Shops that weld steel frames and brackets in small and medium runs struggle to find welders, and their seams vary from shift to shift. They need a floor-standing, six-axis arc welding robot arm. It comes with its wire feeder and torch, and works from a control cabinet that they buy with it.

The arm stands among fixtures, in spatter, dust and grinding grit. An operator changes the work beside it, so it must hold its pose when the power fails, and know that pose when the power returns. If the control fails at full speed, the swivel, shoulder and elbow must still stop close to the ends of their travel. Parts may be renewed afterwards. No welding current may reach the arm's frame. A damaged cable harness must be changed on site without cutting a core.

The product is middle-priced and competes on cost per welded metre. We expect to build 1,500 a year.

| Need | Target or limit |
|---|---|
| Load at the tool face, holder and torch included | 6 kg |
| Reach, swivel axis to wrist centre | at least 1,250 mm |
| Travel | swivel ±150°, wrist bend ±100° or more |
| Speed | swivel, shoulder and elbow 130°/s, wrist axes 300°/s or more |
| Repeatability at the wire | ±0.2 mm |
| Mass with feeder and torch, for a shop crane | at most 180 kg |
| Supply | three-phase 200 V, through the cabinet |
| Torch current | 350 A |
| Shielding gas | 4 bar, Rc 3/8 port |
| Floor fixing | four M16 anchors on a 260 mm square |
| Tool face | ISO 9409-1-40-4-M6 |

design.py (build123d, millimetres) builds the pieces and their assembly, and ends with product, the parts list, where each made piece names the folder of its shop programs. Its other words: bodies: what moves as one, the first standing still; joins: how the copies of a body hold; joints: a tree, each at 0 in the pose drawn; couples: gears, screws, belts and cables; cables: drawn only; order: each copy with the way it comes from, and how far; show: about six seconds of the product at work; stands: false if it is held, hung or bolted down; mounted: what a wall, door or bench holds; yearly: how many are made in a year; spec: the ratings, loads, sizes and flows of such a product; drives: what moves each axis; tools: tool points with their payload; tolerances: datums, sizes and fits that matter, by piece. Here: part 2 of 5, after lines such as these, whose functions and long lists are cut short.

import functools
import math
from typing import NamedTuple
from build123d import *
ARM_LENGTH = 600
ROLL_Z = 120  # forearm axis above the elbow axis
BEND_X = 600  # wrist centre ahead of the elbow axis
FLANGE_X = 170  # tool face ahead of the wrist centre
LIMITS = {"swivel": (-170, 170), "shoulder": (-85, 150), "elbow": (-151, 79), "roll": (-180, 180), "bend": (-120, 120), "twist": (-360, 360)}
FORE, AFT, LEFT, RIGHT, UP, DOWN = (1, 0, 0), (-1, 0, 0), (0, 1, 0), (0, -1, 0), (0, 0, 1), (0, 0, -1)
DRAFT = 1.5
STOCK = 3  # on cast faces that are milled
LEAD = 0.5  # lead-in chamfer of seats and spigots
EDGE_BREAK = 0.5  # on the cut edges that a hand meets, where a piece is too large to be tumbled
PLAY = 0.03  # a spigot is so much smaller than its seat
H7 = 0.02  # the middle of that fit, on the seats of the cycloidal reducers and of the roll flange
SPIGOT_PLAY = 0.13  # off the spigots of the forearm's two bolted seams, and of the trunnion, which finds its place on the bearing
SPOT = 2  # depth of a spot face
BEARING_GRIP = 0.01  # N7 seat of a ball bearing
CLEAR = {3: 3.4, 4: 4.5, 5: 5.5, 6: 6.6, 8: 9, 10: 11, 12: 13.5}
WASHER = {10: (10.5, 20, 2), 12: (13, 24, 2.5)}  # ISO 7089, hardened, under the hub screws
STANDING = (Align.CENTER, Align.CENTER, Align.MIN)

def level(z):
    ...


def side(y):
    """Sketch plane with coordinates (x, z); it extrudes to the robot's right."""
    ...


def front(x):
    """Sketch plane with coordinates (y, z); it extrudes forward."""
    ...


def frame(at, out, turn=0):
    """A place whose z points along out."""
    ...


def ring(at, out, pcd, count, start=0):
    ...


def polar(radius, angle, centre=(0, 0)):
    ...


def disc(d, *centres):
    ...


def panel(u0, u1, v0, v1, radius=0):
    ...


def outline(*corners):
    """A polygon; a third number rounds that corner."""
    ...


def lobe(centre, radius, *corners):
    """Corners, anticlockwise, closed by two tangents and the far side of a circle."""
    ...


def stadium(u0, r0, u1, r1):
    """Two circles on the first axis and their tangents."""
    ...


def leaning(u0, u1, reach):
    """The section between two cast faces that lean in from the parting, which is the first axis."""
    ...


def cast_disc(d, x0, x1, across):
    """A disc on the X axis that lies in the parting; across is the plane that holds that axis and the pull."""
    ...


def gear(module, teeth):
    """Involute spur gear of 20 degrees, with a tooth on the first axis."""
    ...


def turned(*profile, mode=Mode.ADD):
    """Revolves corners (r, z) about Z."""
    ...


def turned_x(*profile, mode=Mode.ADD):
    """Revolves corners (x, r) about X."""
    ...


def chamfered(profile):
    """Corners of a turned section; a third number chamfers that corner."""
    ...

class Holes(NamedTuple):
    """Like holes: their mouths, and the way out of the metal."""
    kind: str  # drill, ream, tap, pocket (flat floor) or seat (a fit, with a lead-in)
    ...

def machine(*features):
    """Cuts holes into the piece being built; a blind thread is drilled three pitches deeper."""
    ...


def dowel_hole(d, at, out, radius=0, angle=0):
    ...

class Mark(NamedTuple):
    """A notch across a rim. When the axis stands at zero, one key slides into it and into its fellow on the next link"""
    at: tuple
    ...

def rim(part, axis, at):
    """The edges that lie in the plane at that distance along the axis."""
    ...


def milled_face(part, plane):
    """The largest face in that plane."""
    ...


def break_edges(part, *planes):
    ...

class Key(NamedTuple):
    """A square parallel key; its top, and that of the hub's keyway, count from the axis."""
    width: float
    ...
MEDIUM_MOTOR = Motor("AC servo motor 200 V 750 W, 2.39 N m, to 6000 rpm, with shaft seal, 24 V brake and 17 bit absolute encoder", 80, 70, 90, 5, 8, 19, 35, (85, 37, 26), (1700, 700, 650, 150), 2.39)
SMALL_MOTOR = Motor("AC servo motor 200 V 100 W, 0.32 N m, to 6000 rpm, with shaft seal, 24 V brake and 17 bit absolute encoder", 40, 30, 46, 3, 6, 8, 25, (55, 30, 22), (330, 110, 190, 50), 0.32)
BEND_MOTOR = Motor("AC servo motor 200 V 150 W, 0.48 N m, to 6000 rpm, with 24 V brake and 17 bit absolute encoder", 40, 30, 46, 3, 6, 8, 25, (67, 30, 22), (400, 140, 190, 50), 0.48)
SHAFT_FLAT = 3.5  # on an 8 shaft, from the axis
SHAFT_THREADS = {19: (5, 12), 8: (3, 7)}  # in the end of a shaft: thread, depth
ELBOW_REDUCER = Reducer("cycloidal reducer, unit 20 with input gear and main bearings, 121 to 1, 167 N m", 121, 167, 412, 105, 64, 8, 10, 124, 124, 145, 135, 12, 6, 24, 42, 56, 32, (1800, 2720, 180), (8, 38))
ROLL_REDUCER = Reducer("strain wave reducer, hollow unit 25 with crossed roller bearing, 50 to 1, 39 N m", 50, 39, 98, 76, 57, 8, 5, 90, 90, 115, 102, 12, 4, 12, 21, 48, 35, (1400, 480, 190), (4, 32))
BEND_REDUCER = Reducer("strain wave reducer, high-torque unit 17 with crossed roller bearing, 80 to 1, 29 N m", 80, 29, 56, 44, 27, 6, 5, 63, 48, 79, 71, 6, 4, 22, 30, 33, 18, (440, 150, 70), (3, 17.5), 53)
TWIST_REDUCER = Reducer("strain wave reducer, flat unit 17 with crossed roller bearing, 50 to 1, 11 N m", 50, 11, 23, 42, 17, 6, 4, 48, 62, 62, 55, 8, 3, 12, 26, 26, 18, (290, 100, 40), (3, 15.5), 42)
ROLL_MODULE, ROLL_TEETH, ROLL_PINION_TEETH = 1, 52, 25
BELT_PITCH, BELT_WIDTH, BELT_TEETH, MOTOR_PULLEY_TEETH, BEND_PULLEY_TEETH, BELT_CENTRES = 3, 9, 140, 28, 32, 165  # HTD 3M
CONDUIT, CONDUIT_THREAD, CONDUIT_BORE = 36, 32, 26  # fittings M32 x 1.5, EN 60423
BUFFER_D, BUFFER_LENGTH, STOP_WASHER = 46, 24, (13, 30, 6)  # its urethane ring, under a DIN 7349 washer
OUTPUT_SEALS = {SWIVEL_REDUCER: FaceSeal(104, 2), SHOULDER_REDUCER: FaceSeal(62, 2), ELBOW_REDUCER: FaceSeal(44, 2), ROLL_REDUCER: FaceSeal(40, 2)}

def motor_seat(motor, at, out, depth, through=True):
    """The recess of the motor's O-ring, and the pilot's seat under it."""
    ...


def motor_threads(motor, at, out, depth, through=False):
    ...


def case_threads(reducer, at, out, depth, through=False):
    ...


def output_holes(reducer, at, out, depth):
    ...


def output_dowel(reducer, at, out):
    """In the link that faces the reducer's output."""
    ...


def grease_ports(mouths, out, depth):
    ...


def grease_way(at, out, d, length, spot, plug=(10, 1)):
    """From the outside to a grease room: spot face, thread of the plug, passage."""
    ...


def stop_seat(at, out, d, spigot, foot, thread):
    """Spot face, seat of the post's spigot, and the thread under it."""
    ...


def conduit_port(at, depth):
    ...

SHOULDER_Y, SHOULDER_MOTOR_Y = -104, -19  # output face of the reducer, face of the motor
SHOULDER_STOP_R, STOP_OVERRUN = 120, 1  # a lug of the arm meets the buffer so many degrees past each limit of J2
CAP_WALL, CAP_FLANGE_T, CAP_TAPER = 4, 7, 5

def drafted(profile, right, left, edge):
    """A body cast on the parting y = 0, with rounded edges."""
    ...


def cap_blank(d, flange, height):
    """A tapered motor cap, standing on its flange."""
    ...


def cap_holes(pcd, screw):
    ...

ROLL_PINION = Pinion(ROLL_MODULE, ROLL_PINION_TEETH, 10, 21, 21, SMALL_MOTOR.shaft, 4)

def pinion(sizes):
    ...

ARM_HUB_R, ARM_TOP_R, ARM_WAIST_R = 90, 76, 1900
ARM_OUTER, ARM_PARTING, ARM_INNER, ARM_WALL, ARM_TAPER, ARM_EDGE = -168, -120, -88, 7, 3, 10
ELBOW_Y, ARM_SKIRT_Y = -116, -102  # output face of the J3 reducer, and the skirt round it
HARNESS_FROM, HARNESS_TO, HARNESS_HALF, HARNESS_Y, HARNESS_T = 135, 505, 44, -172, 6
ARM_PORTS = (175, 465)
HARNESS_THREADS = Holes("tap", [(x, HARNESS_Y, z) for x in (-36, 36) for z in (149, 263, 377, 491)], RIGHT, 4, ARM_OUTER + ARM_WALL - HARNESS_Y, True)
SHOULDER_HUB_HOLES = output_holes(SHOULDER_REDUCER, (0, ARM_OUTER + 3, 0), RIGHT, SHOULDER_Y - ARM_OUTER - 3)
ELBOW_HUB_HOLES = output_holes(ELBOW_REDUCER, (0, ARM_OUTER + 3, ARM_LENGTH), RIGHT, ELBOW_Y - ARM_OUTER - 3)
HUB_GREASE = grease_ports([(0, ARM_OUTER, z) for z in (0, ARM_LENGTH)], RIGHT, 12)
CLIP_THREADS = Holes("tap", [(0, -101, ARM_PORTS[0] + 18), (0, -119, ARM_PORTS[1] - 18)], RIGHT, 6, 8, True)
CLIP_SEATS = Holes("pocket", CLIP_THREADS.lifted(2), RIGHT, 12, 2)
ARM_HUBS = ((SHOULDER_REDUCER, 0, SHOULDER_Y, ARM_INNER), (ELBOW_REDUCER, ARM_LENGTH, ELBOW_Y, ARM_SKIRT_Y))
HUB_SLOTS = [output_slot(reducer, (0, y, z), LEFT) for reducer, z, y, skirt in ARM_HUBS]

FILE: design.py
ARM_MARKS = [Mark(Vector(0, skirt, z) + Vector(way) * reducer.body / 2, LEFT, way, 16) for (reducer, z, _, skirt), way in zip(ARM_HUBS, (FORE, UP))]
STOP_LUG_ANGLE = 180 - (LIMITS["shoulder"][1] - LIMITS["shoulder"][0]) / 2 - STOP_OVERRUN - math.degrees(math.asin(BUFFER_D / 2 / SHOULDER_STOP_R))  # of its face, from the arm's middle
STOP_LUG_R, STOP_LUG_TOP = 128, 106  # the rear lug mirrors the front one
FRONT_LUGS = ((69, 324, 375, -106), (78, 538, 574, ARM_SKIRT_Y))  # on the front edge: reach, from, to, inner face
ARM_PADS, ARM_PAD_HALF, ARM_PAD_T = (66, 550), 30, 3  # a raised strip runs on from each end of the cover
ELBOW_STOP_R, ELBOW_STOP_ANGLE = 114, 175  # the hard stop of J3 stands behind the upper hub
ELBOW_STOP_AT = polar(ELBOW_STOP_R, ELBOW_STOP_ANGLE, (0, ARM_LENGTH))
EAR_R, EAR_SPREAD, EAR_OUTER, EAR_INNER, EAR_EDGES, EAR_PAD = 23, 60, -136, -104, (6, 2), 40  # the ear that carries it
ELBOW_SPIGOT_D, ELBOW_SPIGOT = 22, 10  # of its sleeve
ELBOW_STOP = stop_seat((ELBOW_STOP_AT[0], ARM_SKIRT_Y, ELBOW_STOP_AT[1]), LEFT, ELBOW_SPIGOT_D, ELBOW_SPIGOT, EAR_PAD + 2, ARM_SKIRT_Y - ELBOW_SPIGOT - 1 - EAR_OUTER)
ARM_HOLES = (
    *[Holes("pocket", [(0, skirt, z)], LEFT, reducer.body + 4, skirt - y - 3) for reducer, z, y, skirt in ARM_HUBS],
    *[Holes("seat", [(0, y + 3, z)], LEFT, reducer.output + H7, 3) for reducer, z, y, skirt in ARM_HUBS],
    *[OUTPUT_SEALS[reducer].recess((0, y, z), LEFT) for reducer, z, y, skirt in ARM_HUBS],
    Holes("pocket", SHOULDER_HUB_HOLES.lifted(3), RIGHT, WASHER[12][1] + 2, 3), SHOULDER_HUB_HOLES,
    Holes("pocket", ELBOW_HUB_HOLES.lifted(3), RIGHT, WASHER[10][1] + 2, 3), ELBOW_HUB_HOLES, HARNESS_THREADS, *ELBOW_STOP,
)


def arm_outline(inset=0):
    """Two round ends, and a hollow arc on each side that is tangent to both."""
    low, high, waist = ARM_HUB_R - inset, ARM_TOP_R - inset, ARM_WAIST_R + inset
    v = ((waist + low) ** 2 - (waist + high) ** 2 + ARM_LENGTH ** 2) / (2 * ARM_LENGTH)
    u = math.sqrt((waist + low) ** 2 - v ** 2)
    foot = polar(low, math.degrees(math.atan2(v, u)))
    head = polar(high, math.degrees(math.atan2(v - ARM_LENGTH, u)), (0, ARM_LENGTH))
    with BuildSketch() as sketch:
        with BuildLine():
            ThreePointArc((-foot[0], foot[1]), (0, -low), foot)
            ThreePointArc(foot, (u - waist, v), head)
            ThreePointArc(head, (0, ARM_LENGTH + high), (-head[0], head[1]))
            ThreePointArc((-head[0], head[1]), (waist - u, v), (-foot[0], foot[1]))
        make_face()
    return sketch.sketch


def stop_ear():
    """Grows out of the rim of the upper hub, with a pad for the stop of J3"""
    roots = [polar(ARM_TOP_R - ARM_WALL, ELBOW_STOP_ANGLE + hand * EAR_SPREAD, (0, ARM_LENGTH)) for hand in (1, -1)]
    with BuildPart() as ear:
        for y in (EAR_OUTER, EAR_INNER):
            extrude(side(ARM_PARTING) * lobe(ELBOW_STOP_AT, EAR_R, *roots), ARM_PARTING - y, taper=ARM_TAPER)
        for y, edge in zip((EAR_OUTER, EAR_INNER), EAR_EDGES):
            fillet(ShapeList(rim(ear, Axis.Y, y)).sort_by(Axis.X)[:-1], edge)
        extrude(side(EAR_INNER) * disc(EAR_PAD, ELBOW_STOP_AT), EAR_INNER - ARM_SKIRT_Y - STOCK, taper=ARM_TAPER)
    return ear.part


def lower_arm_blank():
    with BuildPart() as blank:
        extrude(side(ARM_PARTING) * arm_outline(), ARM_PARTING - ARM_OUTER, taper=ARM_TAPER)
        fillet(rim(blank, Axis.Y, ARM_OUTER), ARM_EDGE)
        extrude(side(ARM_PARTING) * arm_outline(), ARM_PARTING - ARM_INNER, taper=ARM_TAPER)
        # the inner side thins toward the elbow
        extrude(front(0) * outline((ARM_INNER + 1, 80), (ARM_PARTING + 3, 510), (ARM_PARTING + 3, 700), (0, 700), (0, 80)), 100, both=True, mode=Mode.SUBTRACT)
        extrude(side(ARM_PARTING) * disc(2 * ARM_TOP_R - 4, (0, ARM_LENGTH)), ARM_PARTING - ARM_SKIRT_Y, taper=ARM_TAPER)
        extrude(side(ARM_OUTER) * panel(-HARNESS_HALF - 1, HARNESS_HALF + 1, HARNESS_FROM - 1, HARNESS_TO + 1, 11), ARM_OUTER - HARNESS_Y + STOCK, taper=ARM_TAPER)
        fillet([edge for edge in rim(blank, Axis.Y, ARM_OUTER) if edge in blank.edges(Select.LAST)], 3)
        extrude(side(ARM_OUTER) * panel(-ARM_PAD_HALF, ARM_PAD_HALF, *ARM_PADS, 8), ARM_PAD_T, taper=15)
        root, tip = (polar(radius, 90 - STOP_LUG_ANGLE) for radius in (ARM_HUB_R, STOP_LUG_R))
        for hand in (-1, 1):  # the lugs that meet the buffer of J2
            lug = outline((hand * root[0], root[1]), (hand * tip[0], tip[1], 4), (hand * (tip[0] - 5), STOP_LUG_TOP, 6), (hand * (root[0] - 4), STOP_LUG_TOP + 6))
            extrude(side(ARM_PARTING) * lug, ARM_PARTING - ARM_INNER, taper=DRAFT)
        for reach, start, end, y in FRONT_LUGS:
            extrude(side(ARM_PARTING) * panel(reach - 24, reach, start, end, 4), ARM_PARTING - y, taper=ARM_TAPER)
        add(stop_ear())
        for reducer, z, y, skirt in ARM_HUBS:
            extrude(side(skirt) * disc(reducer.body - 2, (0, z)), skirt - y - 3 - STOCK, taper=ARM_TAPER, mode=Mode.SUBTRACT)
    return blank.part


def lower_arm_room():
    """The closed box section that carries the harness, with two windows under the cover, and a grease room in each hub"""
    outer = ARM_OUTER + ARM_WALL
    with BuildPart() as room:
        extrude(side(outer) * arm_outline(ARM_WALL + 2), outer - ARM_INNER)
        fillet(rim(room, Axis.Y, outer), 4)
        extrude(front(0) * outline((SHOULDER_Y - 10, -100), (SHOULDER_Y - 10, 92, 10), (ARM_INNER - ARM_WALL - 2, 120, 10), (ELBOW_Y - 10, 525), (ELBOW_Y - 10, 700), (0, 700), (0, -100)),
                100, both=True, mode=Mode.SUBTRACT)
        for reducer, z, _, skirt in ARM_HUBS:
            extrude(side(0) * disc(reducer.output_pcd + 28, (0, z)), -ARM_OUTER, mode=Mode.SUBTRACT)
            extrude(side(skirt) * disc(reducer.output_pcd - 26, (0, z)), skirt - ARM_OUTER - 12, taper=ARM_TAPER)
        for z in ARM_PORTS:
            extrude(side(outer) * panel(-27, 27, z - 28, z + 28, 12), outer - HARNESS_Y + 2 * STOCK)
    return room.part


def make_lower_arm():
    with BuildPart() as arm:
        add(lower_arm_blank())
        add(lower_arm_room(), mode=Mode.SUBTRACT)
        split(bisect_by=side(HARNESS_Y), keep=Keep.BOTTOM)
        break_edges(arm, side(HARNESS_Y))
        machine(*ARM_HOLES, HUB_GREASE, CLIP_SEATS, CLIP_THREADS)
        chamfer(milled_face(arm, side(EAR_OUTER)).inner_wires().edges(), LEAD)
        for notch in HUB_SLOTS + ARM_MARKS:
            notch.cut()
    return arm.part


ELBOW_BUFFER_BORE, ELBOW_BUFFER_D, ELBOW_BUFFER_LENGTH = 35.5, 60, 26  # a urethane ring, stretched over its sleeve
ELBOW_SLEEVE_D, ELBOW_SLEEVE_LIP, ELBOW_SLEEVE_TOP = 36, 42, ELBOW_BUFFER_LENGTH + 3
ELBOW_SLEEVE_RECESS, ELBOW_SLEEVE_FLOOR = 20, ELBOW_SLEEVE_TOP - 13  # DIN 974 counterbore for M12
ELBOW_SLEEVE_SECTION = chamfered([
    (CLEAR[12] / 2, -ELBOW_SPIGOT), ((ELBOW_SPIGOT_D - PLAY) / 2, -ELBOW_SPIGOT, LEAD), ((ELBOW_SPIGOT_D - PLAY) / 2, 0), (ELBOW_SLEEVE_D / 2, 0, LEAD),
    (ELBOW_SLEEVE_D / 2, ELBOW_BUFFER_LENGTH), (ELBOW_SLEEVE_LIP / 2, ELBOW_BUFFER_LENGTH, LEAD), (ELBOW_SLEEVE_LIP / 2, ELBOW_SLEEVE_TOP, LEAD),
    (ELBOW_SLEEVE_RECESS / 2, ELBOW_SLEEVE_TOP, LEAD), (ELBOW_SLEEVE_RECESS / 2, ELBOW_SLEEVE_FLOOR), (CLEAR[12] / 2, ELBOW_SLEEVE_FLOOR)])


def make_elbow_stop_sleeve():
    """Holds the buffer of J3 under its lip. The screw's head is sunk, since the side of the elbow housing passes over it"""
    with BuildPart() as sleeve:
        turned(*ELBOW_SLEEVE_SECTION)
    return sleeve.part


HARNESS_PORTS = Holes("tap", [(0, HARNESS_Y - HARNESS_T, z) for z in ARM_PORTS], RIGHT, CONDUIT_THREAD, HARNESS_T, True, 1.5)
HARNESS_PANEL, HARNESS_PANEL_DEPTH = (-27, 27, 250, 380, 10), 3


def harness_cover_blank():
    with BuildPart() as cover:
        extrude(side(HARNESS_Y) * panel(-HARNESS_HALF, HARNESS_HALF, HARNESS_FROM, HARNESS_TO, 10), HARNESS_T)
    return cover.part


def make_harness_cover():
    with BuildPart() as cover:
        add(harness_cover_blank())
        extrude(side(HARNESS_Y - HARNESS_T) * panel(*HARNESS_PANEL), -HARNESS_PANEL_DEPTH, mode=Mode.SUBTRACT)
        chamfer(rim(cover, Axis.Y, HARNESS_Y) + rim(cover, Axis.Y, HARNESS_Y - HARNESS_T), EDGE_BREAK)
        machine(HARNESS_THREADS.clearance(HARNESS_T), HARNESS_PORTS)
    return cover.part


# ---------------------------------------------------------------- elbow
ELBOW_BACK, ELBOW_FRONT, ELBOW_UNDER, ELBOW_TOP, ELBOW_HALF, ELBOW_R, ELBOW_WALL = -177, 96, 50, 200, 70, 83, 8
ELBOW_RING_Y, ELBOW_CAP_Y, ELBOW_MOTOR_Y, ELBOW_ROOM = -100, 73, -42, 140
ELBOW_SEAT_Y = ELBOW_Y + ELBOW_REDUCER.flange_to
ELBOW_WEB = ELBOW_MOTOR_Y - ELBOW_Y - ELBOW_REDUCER.length - 2
ELBOW_CAP_D, ELBOW_CAP_FLANGE, ELBOW_CAP_PCD, ELBOW_CAP_HEIGHT = 136, 162, 151, 48
ELBOW_PORT = (8, -ELBOW_HALF, 171)
ROLL_X, ROLL_MOTOR_X, ROLL_WEB, ROLL_WALL_X = 101, 20, 12, 58  # output face of J4, face of its motor
ROLL_SEAT_X = ROLL_X - ROLL_REDUCER.flange_to
ROLL_MOTOR_AT = (ROLL_MOTOR_X, 0, ROLL_Z + ROLL_MODULE * (ROLL_TEETH + ROLL_PINION_TEETH) / 2)
ROLL_INPUT_D, ROLL_INPUT_PCD, ROLL_INPUT_END, ROLL_BORE = 42, 35.5, 55, 29  # the hollow input shaft of J4
RAIL_BACK, RAIL_FRONT, RAIL_Y, RAIL_WIDTH, RAIL_HEIGHT, RAIL_WALL = -180, 112, 15.5, 100, 50, 3
COVER_T = 4
ROLL_SEAL = (25, 35, 7)  # on the cable guide: shaft, outside, width
JUNCTION_AT, JUNCTION_SCREWS = (-105, 125), 100  # (x, z) on the left wall
ROLL_CLAMP_X, ROLL_CLAMP_D, ROLL_CLAMP_LEG, ROLL_CLAMP_POST = -20, 10, 14, 55  # holds the wrist's leads behind J4
ELBOW_OVERRUN = 0.5  # a dog on the drum meets the buffer so many degrees past each limit of J3
ELBOW_DOG_ANGLE = ELBOW_OVERRUN + math.degrees(math.asin(ELBOW_BUFFER_D / 2 / ELBOW_STOP_R))  # of its face, from the stop's middle at the limit
ELBOW_DOGS = [(frame((0, ELBOW_RING_Y, 0), RIGHT, ELBOW_STOP_ANGLE + limit + hand * ELBOW_DOG_ANGLE), hand) for limit, hand in zip(LIMITS["elbow"], (-1, 1))]
ELBOW_DOG_R, ELBOW_DOG_TIP, ELBOW_DOG_HEEL, ELBOW_DOG_TOE = 128, 14, 42, 14  # reach, width of the tip, and degrees of its foot behind and before the face
ELBOW_DOG_DEPTH, ELBOW_DOG_FILLET, ELBOW_DOG_EDGE = 28, 12, 2  # the milled face, its root, and the edges of the underside
CHIN_Z = 30  # the milled front ends above the front dog

ELBOW_CASE_THREADS = case_threads(ELBOW_REDUCER, (0, ELBOW_SEAT_Y, 0), RIGHT, 14)
ELBOW_MOTOR_THREADS = motor_threads(MEDIUM_MOTOR, (0, ELBOW_MOTOR_Y, 0), LEFT, 10)  # blind: the grease room lies behind
ELBOW_GREASE = grease_way((STOCK - ELBOW_R, ELBOW_MOTOR_Y - 9, 0), AFT, 6, ELBOW_R - MEDIUM_MOTOR.pilot / 2 + 2, 7)
ROLL_GREASE = grease_ports([((ROLL_MOTOR_X + ROLL_WEB + ROLL_WALL_X) / 2, ELBOW_HALF, z) for z in (100, 165)], LEFT, ELBOW_WALL)
JUNCTION_HOLES = Holes("drill", ring((JUNCTION_AT[0], ELBOW_HALF, JUNCTION_AT[1]), LEFT, JUNCTION_SCREWS, 2), LEFT, CLEAR[5], ELBOW_WALL, True)
ROLL_CLAMP_HOLE = JUNCTION_HOLES._replace(mouths=[(ROLL_CLAMP_X, ELBOW_HALF, ROLL_Z - ROLL_CLAMP_LEG)])
ELBOW_MARKS = Mark((0, ELBOW_RING_Y, ELBOW_REDUCER.flange / 2), RIGHT, UP, 12), Mark((ELBOW_FRONT, 62, ROLL_Z), FORE, LEFT, 12)
ELBOW_CAP_THREADS = Holes("tap", ring((0, ELBOW_CAP_Y, 0), LEFT, ELBOW_CAP_PCD, 4, 45), LEFT, 4, 11)
ROLL_CASE_THREADS = case_threads(ROLL_REDUCER, (ROLL_SEAT_X, 0, ROLL_Z), FORE, 13)
ROLL_MOTOR_THREADS = motor_threads(SMALL_MOTOR, ROLL_MOTOR_AT, AFT, 7)  # blind; reached from the rear opening with a driver 250 long
REAR_THREADS = Holes("tap", [(ELBOW_BACK, y, z) for y in (10 - ELBOW_HALF, ELBOW_HALF - 10) for z in (ELBOW_UNDER + 10, ELBOW_TOP - 10)], AFT, 4, 10)
RAIL_THREADS = Holes("tap", [(x, RAIL_Y + y, ELBOW_TOP) for x in (-140, 75) for y in (-22, 22)], UP, 6, 12)
ELBOW_HOLES = (
    Holes("pocket", [(0, ELBOW_RING_Y, 0)], RIGHT, ELBOW_REDUCER.flange + 2, ELBOW_SEAT_Y - ELBOW_RING_Y),
    Holes("seat", [(0, ELBOW_SEAT_Y, 0)], RIGHT, ELBOW_REDUCER.back + H7, ELBOW_MOTOR_Y - ELBOW_WEB - ELBOW_SEAT_Y), ELBOW_CASE_THREADS, *conduit_port(ELBOW_PORT, 14),
    Holes("pocket", [ELBOW_PORT], RIGHT, CONDUIT_THREAD - 1.5, 22),  # the tap runs out beside the web of the J4 motor
    Holes("pocket", [(0, ELBOW_MOTOR_Y + STOCK, 0)], LEFT, 109, STOCK), *motor_seat(MEDIUM_MOTOR, (0, ELBOW_MOTOR_Y, 0), LEFT, ELBOW_WEB),
    ELBOW_MOTOR_THREADS, *ELBOW_GREASE, ELBOW_CAP_THREADS, ROLL_GREASE, JUNCTION_HOLES, ROLL_CLAMP_HOLE,
    Holes("pocket", [(ELBOW_FRONT, 0, ROLL_Z)], FORE, ROLL_REDUCER.flange + 2, ELBOW_FRONT - ROLL_SEAT_X),
    Holes("seat", [(ROLL_SEAT_X, 0, ROLL_Z)], FORE, ROLL_REDUCER.back, ROLL_SEAT_X - ROLL_WALL_X, True), ROLL_CASE_THREADS,
    Holes("pocket", [(ROLL_MOTOR_X + ROLL_WEB, 0, ROLL_Z)], FORE, ROLL_BORE - 1, ROLL_WEB, True), Holes("seat", [(ROLL_MOTOR_X + ROLL_WEB, 0, ROLL_Z)], FORE, *ROLL_SEAL[1:]),
    *motor_seat(SMALL_MOTOR, ROLL_MOTOR_AT, AFT, ROLL_WEB), ROLL_MOTOR_THREADS, REAR_THREADS, RAIL_THREADS,
)


def roll_motor_pad(grow=0):
    half = SMALL_MOTOR.square / 2 + grow
    return panel(-half, half, ROLL_MOTOR_AT[2] - half, ROLL_MOTOR_AT[2] + half, 5)


def elbow_dog(hand):
    """As cast, with its face along X and the drum's rim on z = 0. Its underside slopes down to the web of the drum"""
    root, web, face = ELBOW_R - ELBOW_WALL / 2, ELBOW_RING_Y - ELBOW_MOTOR_Y, -hand * (STOCK + 1)
    profile = outline(polar(root, -hand * ELBOW_DOG_TOE), (ELBOW_R + STOCK, face, 8), (ELBOW_DOG_R, face, 8), (ELBOW_DOG_R, hand * ELBOW_DOG_TIP, 8), polar(root, hand * ELBOW_DOG_HEEL))
    with BuildPart() as dog:
        extrude(level(web) * profile, STOCK - web, taper=DRAFT)
        extrude(side(0) * outline((polar(root, ELBOW_DOG_HEEL)[0], web), (ELBOW_DOG_R, web), (ELBOW_DOG_R, -ELBOW_DOG_DEPTH)), ELBOW_R, both=True, mode=Mode.SUBTRACT)
        fillet(min(dog.faces(), key=lambda face: face.normal_at().Z).edges(), ELBOW_DOG_EDGE)
    return dog.part


def elbow_dog_relief(place, hand):
    """What is milled away before the face of a dog."""
    return place * Pos(0, -hand * ELBOW_DOG_FILLET) * stadium(ELBOW_R + ELBOW_DOG_FILLET, ELBOW_DOG_FILLET, ELBOW_DOG_R, ELBOW_DOG_FILLET)


def elbow_blank():
    """The box of J4 over the drum of J3, with the chin between them."""
    back, ahead, top = ELBOW_BACK - 4, ELBOW_FRONT + 4, ELBOW_TOP + 4
    with BuildPart() as blank:
        add(drafted(lobe((0, 0), ELBOW_R, (ahead, ELBOW_UNDER), (ahead, top), (back, top), (back, ELBOW_UNDER), (-100, ELBOW_UNDER, 25)), -ELBOW_HALF, ELBOW_HALF, 7))
        extrude(side(0) * disc(2 * ELBOW_R + 1), STOCK - ELBOW_RING_Y, taper=DRAFT)
        extrude(side(0) * disc(2 * ELBOW_R + 1), -STOCK - ELBOW_CAP_Y, taper=DRAFT)
        add([place * elbow_dog(hand) for place, hand in ELBOW_DOGS])
    return blank.part

def elbow_room():
    """Rooms of the J3 motor, the J4 motor and the J4 gears"""
    half = ELBOW_HALF - ELBOW_WALL
    with BuildPart() as room:
        extrude(front(ROLL_MOTOR_X + 2) * panel(-half, half, ELBOW_UNDER + ELBOW_WALL, ELBOW_TOP - ELBOW_WALL, 22), ELBOW_BACK - ROLL_MOTOR_X - 10)
        fillet(rim(room, Axis.X, ROLL_MOTOR_X + 2), 6)
        extrude(front(ROLL_MOTOR_X + 2) * roll_motor_pad(), -4, mode=Mode.SUBTRACT)
        extrude(side(ELBOW_MOTOR_Y + STOCK) * disc(2 * ELBOW_R - 4), ELBOW_HALF, mode=Mode.SUBTRACT)
        extrude(side(ELBOW_MOTOR_Y + STOCK) * disc(ELBOW_ROOM), ELBOW_MOTOR_Y - ELBOW_CAP_Y - STOCK)
        extrude(side(half) * outline((30, -20), (65, -20), (ELBOW_FRONT - 7, ELBOW_UNDER + 3, 6), (30, ELBOW_UNDER + 3)), half - ELBOW_MOTOR_Y - STOCK)
        for d, y in ((MEDIUM_MOTOR.pilot, 0), (ELBOW_REDUCER.back, ELBOW_MOTOR_Y - ELBOW_WEB), (ELBOW_REDUCER.flange, ELBOW_SEAT_Y)):
            extrude(side(y - STOCK) * disc(d - 2 * STOCK), y - ELBOW_RING_Y + STOCK)
        extrude(front(ROLL_WALL_X) * panel(-half, half, ELBOW_ROOM / 2 + 3, ELBOW_TOP - ELBOW_WALL, 22), ROLL_MOTOR_X + ROLL_WEB - ROLL_WALL_X)
        for d, x in ((ROLL_BORE - 1, 0), (ROLL_REDUCER.back, ROLL_WALL_X - 2 * STOCK), (ROLL_REDUCER.flange, ROLL_SEAT_X)):
            extrude(front(x + STOCK) * disc(d - 2 * STOCK, (0, ROLL_Z)), ELBOW_FRONT - x + STOCK)
    return room.part


def faced_elbow():
    """The outside, with its flat faces and the faces of the dogs milled."""
    with BuildPart() as faced:
        add(elbow_blank())
        extrude(level(ELBOW_TOP) * panel(ELBOW_BACK, ELBOW_DOG_R, ELBOW_RING_Y, ELBOW_CAP_Y), -2 * ELBOW_TOP, mode=Mode.INTERSECT)
        extrude(front(ELBOW_FRONT) * panel(-ELBOW_HALF, ELBOW_HALF, CHIN_Z, ELBOW_TOP), 2 * STOCK, mode=Mode.SUBTRACT)
        for dog in ELBOW_DOGS:
            extrude(elbow_dog_relief(*dog), -ELBOW_DOG_DEPTH, mode=Mode.SUBTRACT)
    return faced.part


def make_elbow_housing():
    with BuildPart() as housing:
        add(faced_elbow())
        break_edges(housing, level(ELBOW_TOP), front(ELBOW_BACK))
        for end in (side(ELBOW_RING_Y + EDGE_BREAK), side(ELBOW_CAP_Y - EDGE_BREAK).reverse()):  # the rims of the drum are broken too
            split(bisect_by=end, keep=Keep.BOTTOM)
            extrude(milled_face(housing, end), EDGE_BREAK, taper=45)
        add(elbow_room(), mode=Mode.SUBTRACT)
        extrude(front(ROLL_MOTOR_X) * roll_motor_pad(1), -STOCK, mode=Mode.SUBTRACT)
        machine(*ELBOW_HOLES)
        for plane in (front(ELBOW_FRONT), side(ELBOW_RING_Y), side(-ELBOW_HALF)):
            chamfer(milled_face(housing, plane).inner_wires().edges(), LEAD)
        for mark in ELBOW_MARKS:
            mark.cut()
    return housing.part


def make_elbow_cap():
    with BuildPart() as cap:
        add(cap_blank(ELBOW_CAP_D, ELBOW_CAP_FLANGE, ELBOW_CAP_HEIGHT))
        split(bisect_by=level(0))
        machine(cap_holes(ELBOW_CAP_PCD, 4))
    return cap.part


GLAND_THREADS = Holes("tap", [(ELBOW_BACK - COVER_T, y, z) for y, z in ((-34, 176), (4, 160), (4, 92))], AFT, 20, COVER_T, True, 1.5)


def elbow_cover_blank():
    with BuildPart() as cover:
        extrude(front(ELBOW_BACK) * panel(3 - ELBOW_HALF, ELBOW_HALF - 3, ELBOW_UNDER + 3, ELBOW_TOP - 3, 6), -COVER_T)
        machine(REAR_THREADS.clearance(COVER_T))
    return cover.part


def make_elbow_cover():
    with BuildPart() as cover:
        add(elbow_cover_blank())
        machine(GLAND_THREADS)
    return cover.part


ROLL_GEAR_WEB, ROLL_GEAR_FACE = 8, 11
ROLL_GEAR_SECTION = chamfered([(ROLL_BORE / 2, 0), (ROLL_MODULE * (ROLL_TEETH + 2) / 2, 0), (ROLL_MODULE * (ROLL_TEETH + 2) / 2, ROLL_GEAR_FACE),
                               (ROLL_INPUT_D / 2, ROLL_GEAR_FACE, LEAD), (ROLL_INPUT_D / 2, ROLL_GEAR_WEB), (ROLL_BORE / 2, ROLL_GEAR_WEB)])
ROLL_GEAR_HOLES = Holes("drill", ring((0, 0, 0), DOWN, ROLL_INPUT_PCD, 6), DOWN, CLEAR[3], ROLL_GEAR_WEB, True)


def make_roll_pinion():
    return pinion(ROLL_PINION)


def make_roll_gear():
    with BuildPart() as wheel:
        turned(*ROLL_GEAR_SECTION)
        extrude(gear(ROLL_MODULE, ROLL_TEETH), ROLL_GEAR_FACE, mode=Mode.INTERSECT)
        machine(ROLL_GEAR_HOLES)
    return wheel.part


# ---------------------------------------------------------------- feeder mount
BRACKET_AT, BRACKET_TILT, BRACKET_LENGTH, BRACKET_LEG, BRACKET_T, BRACKET_BEND = (-186, 0, 286), 10, 180, 82, 3, 3
BRACKET_PLACE = Pos(BRACKET_AT) * Rot(0, -BRACKET_TILT, 0)
BRACKET_FRONT_LEG = BRACKET_LEG + BRACKET_LENGTH * math.tan(math.radians(BRACKET_TILT))
FEEDER_AT, FEEDER_YAW, FEEDER_FEET, INSULATOR_T = (120, 0, 0), -35, [(u, v) for u in (-42, 42) for v in (-18, 18)], 8
FEEDER_PLACE = Pos(FEEDER_AT) * Rot(0, 0, FEEDER_YAW)
RIVET_NUT_D, RIVET_NUT_HEAD, RIVET_NUT_HEAD_T, RIVET_NUT_LENGTH, RIVET_NUT_NECK, RIVET_NUT_THREAD = 9, 13, 1.5, 14, 7.2, 6.5  # M6
SPACER = ELBOW_HALF - BRACKET_T + RAIL_Y - RAIL_WIDTH / 2 - RIVET_NUT_HEAD_T
RAIL_SIDE_HOLES = [Holes("drill", [(x, RAIL_Y + out[1] * RAIL_WIDTH / 2, ELBOW_TOP + RAIL_HEIGHT / 2) for x in (-155, -15)], out, RIVET_NUT_D, RAIL_WALL, True) for out in (RIGHT, LEFT)]
RAIL_HOLES = (Holes("drill", RAIL_THREADS.lifted(RAIL_HEIGHT), UP, 13, RAIL_WALL, True), Holes("drill", RAIL_THREADS.mouths, DOWN, CLEAR[6], RAIL_WALL, True), *RAIL_SIDE_HOLES)
BRACKET_HOLES = [tuple((BRACKET_PLACE.inverse() * Pos(mouth)).position)[::2] for mouth in RAIL_SIDE_HOLES[0].mouths]
# The feeder's screws go up into its foot and are live with it, so nothing earthed stands above the insulator. Their heads hang inside the bracket, on bushes and under caps.
BUSH_BORE, BUSH_D, BUSH_HOLE, BUSH_LENGTH, BUSH_FLANGE, BUSH_FLANGE_T = 6.3, 12, 12.5, 10, 30, 3  # 9 of creepage from washer to bracket
BUSH_WASHER = (6.4, 18, 1.6)  # ISO 7093; the screw is tightened to 4 N m, which puts 17 MPa on the flange
INSULATOR_RIM, FEEDER_FOOT = 6, (104, 60)  # the insulator stands out round the foot: 14 of creepage
FEEDER_HOLES = Holes("drill", [tuple((FEEDER_PLACE * Pos(u, v)).position) for u, v in FEEDER_FEET], UP, BUSH_HOLE, BRACKET_T, True)
BRACKET_SLOT, BRACKET_TIE, BRACKET_TIE_Z, BRACKET_TIE_D = (40, 70), 165, -22, 8  # for cable ties, in each leg


def make_feeder_rail():
    with BuildPart() as rail:
        for inset, mode in ((0, Mode.ADD), (RAIL_WALL, Mode.SUBTRACT)):
            section = panel(RAIL_Y - RAIL_WIDTH / 2 + inset, RAIL_Y + RAIL_WIDTH / 2 - inset, ELBOW_TOP + inset, ELBOW_TOP + RAIL_HEIGHT - inset, 2 * RAIL_WALL - inset)
            extrude(front(RAIL_BACK) * section, RAIL_FRONT - RAIL_BACK, mode=mode)
        machine(*RAIL_HOLES)
    return rail.part


def bracket_ties(v):
    r = BRACKET_TIE_D / 2
    return Pos(0, v) * (stadium(BRACKET_SLOT[0], r, BRACKET_SLOT[1], r) + disc(2 * r, (BRACKET_TIE, 0)))


def make_feeder_bracket():
    """Drawn with its top on z = 0, from its rear edge."""
    inner, foot, bend = ELBOW_HALF - BRACKET_T, -BRACKET_FRONT_LEG, BRACKET_BEND + BRACKET_T
    with BuildPart() as bracket:
        extrude(front(0) * outline((-ELBOW_HALF, foot), (-ELBOW_HALF, 0, bend), (ELBOW_HALF, 0, bend), (ELBOW_HALF, foot),
                                   (inner, foot), (inner, -BRACKET_T, BRACKET_BEND), (-inner, -BRACKET_T, BRACKET_BEND), (-inner, foot)), BRACKET_LENGTH)
        extrude(side(0) * outline((0, -BRACKET_LEG), (BRACKET_LENGTH, foot), (0, foot)), ELBOW_HALF, both=True, mode=Mode.SUBTRACT)
        extrude(side(0) * disc(CLEAR[6] + 0.4, *BRACKET_HOLES), ELBOW_HALF, both=True, mode=Mode.SUBTRACT)
        extrude(side(0) * bracket_ties(BRACKET_TIE_Z), ELBOW_HALF, both=True, mode=Mode.SUBTRACT)
        machine(FEEDER_HOLES)
    return bracket.part


def make_feeder_insulator():
    """Keeps the welding current out of the arm"""
    with BuildPart() as plate:
        with BuildSketch():
            RectangleRounded(*(size + 2 * INSULATOR_RIM for size in FEEDER_FOOT), 14)
        extrude(amount=INSULATOR_T)
        extrude(disc(BUSH_HOLE, *FEEDER_FEET), INSULATOR_T, mode=Mode.SUBTRACT)
    return plate.part


# ---------------------------------------------------------------- forearm
ROLL_FLANGE_D, ROLL_FLANGE_T, NECK_PCD, NECK_SPIGOT = 136, 10, 125, 96
GUIDE_D, GUIDE_BORE, GUIDE_LENGTH = 27, 21, 96  # lines the spinning bore of J4, and ends in the seal of the gear room
NECK_X = ROLL_X + ROLL_FLANGE_T
NECK_R, NECK_WALL, NECK_FLANGE_T, COLLAR_X, COLLAR_R, FORK_X, NECK_END_T = 53, 6, 8, 262, 57, 288, 15
FORK_PCD, FORK_SPIGOT, FORK_WAY, FORK_DOWEL_R = 60, 84, 40, 49
FORK_RELIEF = 0.3  # the fork bears on the end of its spigot, under the screws; its shoulder stands clear of the collar
FORK_MOUTH, FORK_SEAT_X, FORK_SEAT_D = 44, 298, 72  # the heads of the fork's screws lie inside it, on a seat that is milled through its mouth
ROLL_RECESS = OUTPUT_SEALS[ROLL_REDUCER].recess((0, 0, 0), DOWN)
ROLL_FLANGE_SEAT = ROLL_REDUCER.output + H7
ROLL_FLANGE_SECTION = chamfered([
    (GUIDE_D / 2, ROLL_RECESS.depth), (ROLL_RECESS.d / 2, ROLL_RECESS.depth), (ROLL_RECESS.d / 2, 0),
    (ROLL_FLANGE_SEAT / 2, 0), (ROLL_FLANGE_SEAT / 2, -3, LEAD), (ROLL_FLANGE_D / 2, -3, LEAD), (ROLL_FLANGE_D / 2, ROLL_FLANGE_T, LEAD),
    ((NECK_SPIGOT - SPIGOT_PLAY) / 2, ROLL_FLANGE_T), ((NECK_SPIGOT - SPIGOT_PLAY) / 2, ROLL_FLANGE_T + 3, LEAD), (GUIDE_D / 2, ROLL_FLANGE_T + 3, LEAD)])
ROLL_OUTPUT_HOLES = output_holes(ROLL_REDUCER, (0, 0, ROLL_FLANGE_T + 3), UP, ROLL_FLANGE_T + 3)
NECK_THREADS = Holes("tap", ring((0, 0, ROLL_FLANGE_T), UP, NECK_PCD, 8, 22.5), UP, 5, ROLL_FLANGE_T + 3, True)
ROLL_DOWEL, NECK_DOWEL = output_dowel(ROLL_REDUCER, (0, 0, 0), DOWN), dowel_hole(4, (0, 0, ROLL_FLANGE_T), UP, NECK_PCD / 2)
ROLL_MARK = Mark((ELBOW_MARKS[1].at[1], 0, -3), DOWN, FORE, 8)
GUIDE_SECTION = chamfered([(GUIDE_BORE / 2, 0, 1.5), (GUIDE_D / 2 + 0.04, 0, LEAD), (GUIDE_D / 2 + 0.04, 12), (ROLL_SEAL[0] / 2, 16),
                           (ROLL_SEAL[0] / 2, GUIDE_LENGTH - 2), (ROLL_SEAL[0] / 2 - 0.8, GUIDE_LENGTH), (GUIDE_BORE / 2, GUIDE_LENGTH, LEAD)])  # pressed in flush, 0.08 tight


def make_roll_flange():
    with BuildPart() as flange:
        turned(*ROLL_FLANGE_SECTION)
        machine(ROLL_OUTPUT_HOLES, NECK_THREADS, ROLL_DOWEL, NECK_DOWEL)
        ROLL_MARK.cut()
    return flange.part


def make_cable_guide():
    with BuildPart() as guide:
        turned(*GUIDE_SECTION)
    return guide.part


FORK_THREADS = Holes("tap", ring((FORK_X - 3, 0, 0), FORE, FORK_PCD, 6, 30), FORE, 6, NECK_END_T - 3, True)
NECK_FLANGE_HOLES = Holes("drill", ring((NECK_X, 0, 0), AFT, NECK_PCD, 8, 22.5), AFT, CLEAR[5], NECK_FLANGE_T, True)
FORK_DOWEL = dowel_hole(4, (FORK_X + FORK_RELIEF, 0, 0), AFT, FORK_DOWEL_R)
NECK_HOLES = (
    Holes("seat", [(NECK_X, 0, 0)], AFT, NECK_SPIGOT, 5), NECK_FLANGE_HOLES, Holes("ream", [(NECK_X, NECK_PCD / 2, 0)], AFT, NECK_DOWEL.d, NECK_FLANGE_T, True),
    Holes("seat", [(FORK_X, 0, 0)], FORE, FORK_SPIGOT, 3), FORK_THREADS,
    dowel_hole(FORK_DOWEL.d, (FORK_X, 0, 0), FORE, FORK_DOWEL_R),
)


def neck_blank():
    with BuildPart() as blank:
        turned_x((NECK_X, 0), (NECK_X, NECK_R), (COLLAR_X - 4, NECK_R, 6), (COLLAR_X, COLLAR_R, 4), (FORK_X + 5, COLLAR_R), (FORK_X + 5, 0))
        extrude(side(0) * leaning(0, FORK_X + 3.5, 70), 70, both=True, mode=Mode.INTERSECT)
        add(cast_disc(ROLL_FLANGE_D, NECK_X - 3.5, NECK_X + NECK_FLANGE_T + 3.5, side(0)))
    return blank.part


def neck_room():
    bore, end = NECK_R - NECK_WALL, FORK_X - NECK_END_T
    with BuildPart() as room:
        turned_x((NECK_X - 6, 0), (NECK_X - 6, bore - 1), (NECK_X + 10, bore - 1), (NECK_X + 16, bore), (end, bore, 5), (end, FORK_WAY / 2), (FORK_X + 6, FORK_WAY / 2), (FORK_X + 6, 0))
    return room.part


def make_forearm_neck():
    with BuildPart() as neck:
        add(neck_blank())
        add(neck_room(), mode=Mode.SUBTRACT)
        extrude(front(NECK_X) * disc(2 * ROLL_FLANGE_D), FORK_X - NECK_X, mode=Mode.INTERSECT)
        revolve(panel(NECK_X + NECK_FLANGE_T, NECK_X + NECK_FLANGE_T + 6, NECK_R + 2, ROLL_FLANGE_D), Axis.X, mode=Mode.SUBTRACT)
        machine(*NECK_HOLES)
    return neck.part


FORK_GAP, FORK_ROOT_X, FORK_ROOT_R, FORK_WALL = 35, 502, 53, 6
BELT_CHEEK, BELT_CHEEK_Y, BELT_COVER_DEPTH = (410, 58, BEND_X, 58), -70, 34  # centre and radius of each end
CABLE_CHEEK, CABLE_CHEEK_Y, CABLE_COVER_DEPTH = (410, 50, BEND_X, 42), 53, 13
COVER_TAPER, COVER_SEAT, COVER_INSET, COVER_NOTCH = 14, 4, 7, 9
BEND_Y = -31  # output face of J5
BEND_SEAT_Y = BEND_Y - BEND_REDUCER.flange_from
BEND_MOTOR_X = BEND_X - BELT_CENTRES
TRUNNION_D, TRUNNION_FLANGE, TRUNNION_PCD, TRUNNION_Y, TRUNNION_BORE = 43, 60, 52, 46, 22
LEAD_WINDOW = (378, BEND_MOTOR_X + 26, -24, 24, 6)  # for the J6 leads and the tail of the J5 motor
BEND_ZERO = 36  # a 4 mm pin goes through the left cheek into the wrist when J5 stands at zero
LEAD_CLAMP_X, LEAD_CLAMP_Y, LEAD_CLAMP_D, LEAD_CLAMP_LEG = 530, FORK_GAP + 8, 8, 12  # holds the J6 leads between J4 and J5
MOTOR_PLATE, MOTOR_PLATE_T, MOTOR_PLATE_SLOTS, TENSION = (60, 78), 4, [(u, v) for u in (-18, 18) for v in (-31, 31)], 4


def cover_threads(cheek, y, out):
    u0, r0, u1, r1 = cheek
    along = [(u0 + (u1 - u0) * share, hand * (r0 + (r1 - r0) * share - COVER_INSET)) for share in (0.15, 0.85) for hand in (-1, 1)]
    return Holes("tap", [(u, y, v) for u, v in [(u0 - r0 + COVER_INSET, 0), *along, (u1 + r1 - COVER_INSET, 0)]], out, 4, 11)


BELT_COVER_THREADS = cover_threads(BELT_CHEEK, BELT_CHEEK_Y, RIGHT)
CABLE_COVER_THREADS = cover_threads(CABLE_CHEEK, CABLE_CHEEK_Y, LEFT)
BEND_CASE_THREADS = case_threads(BEND_REDUCER, (BEND_X, BEND_SEAT_Y, 0), RIGHT, 10)
MOTOR_PLATE_THREADS = Holes("tap", [(BEND_MOTOR_X + u, BELT_CHEEK_Y, v) for u, v in MOTOR_PLATE_SLOTS], RIGHT, 4, 10)
TRUNNION_THREADS = Holes("tap", ring((BEND_X, TRUNNION_Y, 0), LEFT, TRUNNION_PCD, 4, 45), LEFT, 4, TRUNNION_Y - FORK_GAP, True)
LEAD_CLAMP_THREAD = Holes("tap", [(LEAD_CLAMP_X, LEAD_CLAMP_Y, -LEAD_CLAMP_LEG)], LEFT, 5, LEAD_CLAMP_Y - FORK_GAP, True)
FORK_SCREW_HOLES = Holes("drill", FORK_THREADS.mouths, AFT, CLEAR[6], FORK_SEAT_X - FORK_X + 3, True)
FORK_ACCESS = Holes("drill", [(FORK_ROOT_X - 4, y, z) for _, y, z in FORK_THREADS.mouths], FORE, 11, FORK_WALL + 2, True)  # each screw goes in on a long bit, between the cheeks and through the dome
FORK_HOLES = (
    Holes("pocket", [(BEND_X, BELT_CHEEK_Y, 0)], RIGHT, BEND_REDUCER.flange + 2, BEND_SEAT_Y - BELT_CHEEK_Y),
    Holes("seat", [(BEND_X, BEND_SEAT_Y, 0)], RIGHT, BEND_REDUCER.body, -BEND_SEAT_Y - FORK_GAP, True), BEND_CASE_THREADS, MOTOR_PLATE_THREADS, BELT_COVER_THREADS,
    Holes("pocket", [(BEND_X, CABLE_CHEEK_Y, 0)], LEFT, TRUNNION_FLANGE + 1, CABLE_CHEEK_Y - TRUNNION_Y),
    Holes("seat", [(BEND_X, TRUNNION_Y, 0)], LEFT, TRUNNION_D, TRUNNION_Y - FORK_GAP, True), TRUNNION_THREADS, CABLE_COVER_THREADS, LEAD_CLAMP_THREAD, FORK_SCREW_HOLES,
    FORK_DOWEL, Holes("ream", [(BEND_X, CABLE_CHEEK_Y, BEND_ZERO)], LEFT, 4, CABLE_CHEEK_Y - FORK_GAP, True),
)


def cheek_blank(cheek, y):
    """A side of the fork; its flat faces lean in from the parting z = 0."""
    hand = math.copysign(1, y)
    with BuildPart() as blank:
        extrude(side(0) * stadium(*cheek), 100, both=True)
        extrude(front(0) * leaning(hand * FORK_GAP, y + hand * (STOCK + 0.5), 70), 2 * BEND_X, mode=Mode.INTERSECT)
    return blank.part


def fork_blank():
    """A round body that ends in a dome between two cheeks."""
    with BuildPart() as blank:
        turned_x((FORK_X - 7, 0), (FORK_X - 7, COLLAR_R), (FORK_X + 45, COLLAR_R, 200), (FORK_ROOT_X - 6, FORK_ROOT_R, 30), (FORK_ROOT_X, 0))
        extrude(side(0) * leaning(FORK_X - 6.5, BEND_X, 70), 70, both=True, mode=Mode.INTERSECT)
        add(cheek_blank(BELT_CHEEK, BELT_CHEEK_Y))
        fillet(blank.edges(Select.NEW), 6)
        add(cheek_blank(CABLE_CHEEK, CABLE_CHEEK_Y))
    return blank.part


def fork_room():
    """Room of the J5 motor, its window, a pocket in each cheek and the way of the J6 leads"""
    with BuildPart() as room:
        turned_x((FORK_X - 9, 0), (FORK_X - 9, FORK_MOUTH / 2), (FORK_SEAT_X + SPOT, FORK_MOUTH / 2), (FORK_SEAT_X + SPOT, COLLAR_R - FORK_WALL, 5),
                 (FORK_ROOT_X - 6 - FORK_WALL, FORK_ROOT_R - FORK_WALL, 24), (FORK_ROOT_X - FORK_WALL, 0))
        extrude(side(CABLE_CHEEK_Y) * disc(14, CABLE_COVER_THREADS.mouths[0][::2]), 18, mode=Mode.SUBTRACT)
        extrude(side(0) * panel(BEND_MOTOR_X - 36, BEND_MOTOR_X + 26, -24, 24, 6), 2 * STOCK - BELT_CHEEK_Y)
        extrude(side(-FORK_GAP - 9) * panel(FORK_ROOT_X - 4, BEND_X - 50, -40, 40, 10), 2 * STOCK - BELT_CHEEK_Y - FORK_GAP - 9)
        extrude(side(LEAD_CLAMP_Y) * panel(FORK_ROOT_X - 4, BEND_X - 38, -29, 29, 10), LEAD_CLAMP_Y - CABLE_CHEEK_Y - 2 * STOCK)
        extrude(side(0) * panel(*LEAD_WINDOW), -CABLE_CHEEK_Y - 2 * STOCK)
    return room.part


def make_fork():
    with BuildPart() as fork:
        add(fork_blank())
        add(fork_room(), mode=Mode.SUBTRACT)
        split(bisect_by=side(BELT_CHEEK_Y), keep=Keep.BOTTOM)
        extrude(side(CABLE_CHEEK_Y) * panel(CABLE_CHEEK[0] - CABLE_CHEEK[1] - 2, 2 * BEND_X, -COLLAR_R, COLLAR_R), -2 * STOCK, mode=Mode.SUBTRACT)
        spigot, shoulder = (FORK_SPIGOT - SPIGOT_PLAY) / 2, FORK_X + FORK_RELIEF
        turned_x(*chamfered([(0, 0), (FORK_X - 3, 0), (FORK_X - 3, spigot, LEAD), (shoulder, spigot), (shoulder, 2 * COLLAR_R), (0, 2 * COLLAR_R)]), mode=Mode.SUBTRACT)
        break_edges(fork, side(BELT_CHEEK_Y), front(shoulder))
        cheek = milled_face(fork, side(CABLE_CHEEK_Y))
        chamfer(cheek.outer_wire().edges().filter_by_position(Axis.X, LEAD_WINDOW[0], 2 * BEND_X), EDGE_BREAK)
        extrude(front(FORK_SEAT_X) * disc(FORK_SEAT_D), STOCK, mode=Mode.SUBTRACT)
        machine(*FORK_HOLES, FORK_ACCESS)
    return fork.part


def fork_cover_blank(cheek, threads, depth):
    """A long shell with leaning sides, and a notch in the side for each screw."""
    u0, r0, u1, r1 = cheek
    y, hand = threads.mouths[0][1], threads.out[1]
    parting = side(y - 2 * hand)
    with BuildPart() as hollow:
        extrude(parting * stadium(u0, r0 - CAP_WALL, u1, r1 - CAP_WALL), -hand * (depth + 2 - CAP_WALL), taper=COVER_TAPER)
        fillet(rim(hollow, Axis.Y, y + hand * (depth - CAP_WALL)), 3)
        with Locations(*threads.places(-2)):
            Cone(8, 8 + depth / 20, depth + 2, align=STANDING, mode=Mode.SUBTRACT)
    with BuildPart() as cover:
        extrude(parting * stadium(u0, r0 + 0.5, u1, r1 + 0.5), -hand * (depth + 2), taper=COVER_TAPER)
        fillet(rim(cover, Axis.Y, y + hand * depth), 7)
        add(hollow.part, mode=Mode.SUBTRACT)
        for u, _, v in threads.mouths:
            outward = math.copysign(90, v) if v else 180 * (u < u0)
            notch = side(y + hand * COVER_SEAT) * Pos(u, v) * Rot(0, 0, outward) * stadium(0, COVER_NOTCH / 2, 12, COVER_NOTCH / 2 + 1)
            extrude(notch, -hand * depth, taper=-3, mode=Mode.SUBTRACT)
    return cover.part


def fork_cover_holes(threads):
    return Holes("drill", threads.mouths, tuple(-Vector(threads.out)), CLEAR[threads.d], COVER_SEAT, True)


def make_belt_cover():
    with BuildPart() as cover:
        add(fork_cover_blank(BELT_CHEEK, BELT_COVER_THREADS, BELT_COVER_DEPTH))
        split(bisect_by=side(BELT_CHEEK_Y))
        machine(fork_cover_holes(BELT_COVER_THREADS))
    return cover.part


def make_cable_cover():
    with BuildPart() as cover:
        add(fork_cover_blank(CABLE_CHEEK, CABLE_COVER_THREADS, CABLE_COVER_DEPTH))
        split(bisect_by=side(CABLE_CHEEK_Y), keep=Keep.BOTTOM)
        machine(fork_cover_holes(CABLE_COVER_THREADS))
    return cover.part


BEND_MOTOR_THREADS = motor_threads(BEND_MOTOR, (0, 0, 0), DOWN, MOTOR_PLATE_T, True)
MOTOR_PLATE_SEAT = Holes("seat", [(0, 0, 0)], DOWN, BEND_MOTOR.pilot, MOTOR_PLATE_T, True)


def motor_plate_blank():
    with BuildPart() as plate:
        with BuildSketch():
            RectangleRounded(*MOTOR_PLATE, 5)
            with Locations(*MOTOR_PLATE_SLOTS):
                SlotCenterToCenter(TENSION, CLEAR[4], mode=Mode.SUBTRACT)
        extrude(amount=MOTOR_PLATE_T)
    return plate.part


def make_motor_plate():
    """Carries the J5 motor, and slides in its slots to tension the belt"""
    with BuildPart() as plate:
        add(motor_plate_blank())
        machine(MOTOR_PLATE_SEAT, BEND_MOTOR_THREADS)
    return plate.part


INPUT_BEARING, WRIST_BEARING = (8, 22, 7, 12.5), (30, 42, 7, 33.8)  # 608 and 6806, sealed and greased for life: bore, outside, width, top of the inner ring
INPUT_CAP_T, INPUT_CAP_HEIGHT, INPUT_CAP_BOSS, INPUT_CAP_RECESS = 5, 24, 32, 3.5
INPUT_SEAL = (8, 18, 5)  # between the bearings: shaft, outside, width
INPUT_SEATS = (INPUT_CAP_RECESS + 0.5, INPUT_CAP_HEIGHT - INPUT_BEARING[2])
INPUT_BORE_R = (INPUT_BEARING[1] - BEARING_GRIP) / 2
INPUT_CAP_SECTION = chamfered([
    (INPUT_SEAL[1] / 2, INPUT_SEATS[0] + INPUT_BEARING[2]), (INPUT_BORE_R, INPUT_SEATS[0] + INPUT_BEARING[2]), (INPUT_BORE_R, INPUT_CAP_RECESS, 0.3),
    (BEND_REDUCER.back / 2, INPUT_CAP_RECESS), (BEND_REDUCER.back / 2, 0, LEAD), (BEND_REDUCER.flange / 2, 0, LEAD), (BEND_REDUCER.flange / 2, INPUT_CAP_T, LEAD),
    (30, INPUT_CAP_T), (27, INPUT_CAP_T + 3), (INPUT_CAP_BOSS / 2, INPUT_CAP_T + 3), (INPUT_CAP_BOSS / 2, INPUT_CAP_HEIGHT, LEAD),
    (INPUT_BORE_R, INPUT_CAP_HEIGHT, 0.3), (INPUT_BORE_R, INPUT_SEATS[1]), (INPUT_SEAL[1] / 2, INPUT_SEATS[1])])
INPUT_CAP_HOLES = case_threads(BEND_REDUCER, (0, 0, 0), UP, 0).clearance(INPUT_CAP_T)
INPUT_SHAFT_FROM, INPUT_SHAFT_TO, INPUT_SHAFT_D, INPUT_COLLAR = -12, 37, 7.97, (11, 2)  # along the input cap's z
PULLEY_Z = INPUT_CAP_HEIGHT + 0.5
INPUT_SHAFT_SECTION = chamfered([
    (0, INPUT_SHAFT_FROM), (INPUT_SHAFT_D / 2, INPUT_SHAFT_FROM, LEAD), (INPUT_SHAFT_D / 2, INPUT_SEATS[0] - INPUT_COLLAR[1]), (INPUT_COLLAR[0] / 2, INPUT_SEATS[0] - INPUT_COLLAR[1]),
    (INPUT_COLLAR[0] / 2, INPUT_SEATS[0]), (INPUT_SHAFT_D / 2, INPUT_SEATS[0]), (INPUT_SHAFT_D / 2, INPUT_SHAFT_TO, LEAD), (0, INPUT_SHAFT_TO)])
INPUT_FLAT_TO = 1.5
INPUT_KEY, INPUT_KEY_LENGTH = Key(2, 4.8, 5), 10  # DIN 6885 on an 8 shaft; the motor's peak puts 65 MPa on its flank
INPUT_KEY_AT = (INPUT_KEY.top - INPUT_KEY.width, 0, PULLEY_Z + 6)
INPUT_SHAFT_THREAD = Holes("tap", [(0, 0, INPUT_SHAFT_FROM)], DOWN, *SHAFT_THREADS[INPUT_BEARING[0]])


def make_input_cap():
    with BuildPart() as cap:
        turned(*INPUT_CAP_SECTION)
        machine(INPUT_CAP_HOLES)
    return cap.part


def make_input_shaft():
    with BuildPart() as shaft:
        turned(*INPUT_SHAFT_SECTION)
        extrude(level(INPUT_SHAFT_FROM) * panel(SHAFT_FLAT, 10, -5, 5), INPUT_FLAT_TO - INPUT_SHAFT_FROM, mode=Mode.SUBTRACT)
        with BuildSketch(Plane(INPUT_KEY_AT, UP, FORE)):
            SlotOverall(INPUT_KEY_LENGTH, INPUT_KEY.width)
        extrude(amount=INPUT_KEY.width, mode=Mode.SUBTRACT)
        machine(INPUT_SHAFT_THREAD)
    return shaft.part


# ---------------------------------------------------------------- wrist
WRIST_HALF, WRIST_R, WRIST_TOP, WRIST_BACK, WRIST_FRONT, WRIST_WALL = 33, 46, 61, -52, 90, 9
WRIST_COVER_T, WRIST_COVER_HALF, WRIST_COVER_EDGE = 5, 29, 2
NOSE_SPIGOT, NOSE_ROOM, NOSE_FLANGE, NOSE_FLANGE_T, NOSE_ROOT_R, NOSE_TIP_R, NOSE_LENGTH = 60, 54, (78, 88, 16), 7, 39, 34.5, 56
NOSE_SCREWS = [(y, z) for y in (-25, 25) for z in (-37, 37)]
TOOL_FLANGE_D, TOOL_FLANGE_T, TOOL_SPIGOT, TOOL_SPIGOT_T, TOOL_RECESS, TOOL_PCD = 66, 20, 50, 6, 25, 40  # ISO 9409-1-40-4-M6
TWIST_X = FLANGE_X - TOOL_FLANGE_T  # output face of J6
NOSE_SEAT = TWIST_X - TWIST_REDUCER.length - WRIST_FRONT
NOSE_MOTOR = NOSE_SEAT - 14
CENTRE_PLUG = 8  # in the outputs of J5 and J6: grease goes in there, and the key of the wave generator's screw

JOURNAL_D, JOURNAL_FROM, JOURNAL_TO = WRIST_BEARING[0] - 0.02, TRUNNION_Y - WRIST_HALF - 0.5, TRUNNION_Y - WRIST_HALF + WRIST_BEARING[2]  # ground; the bearing floats on it
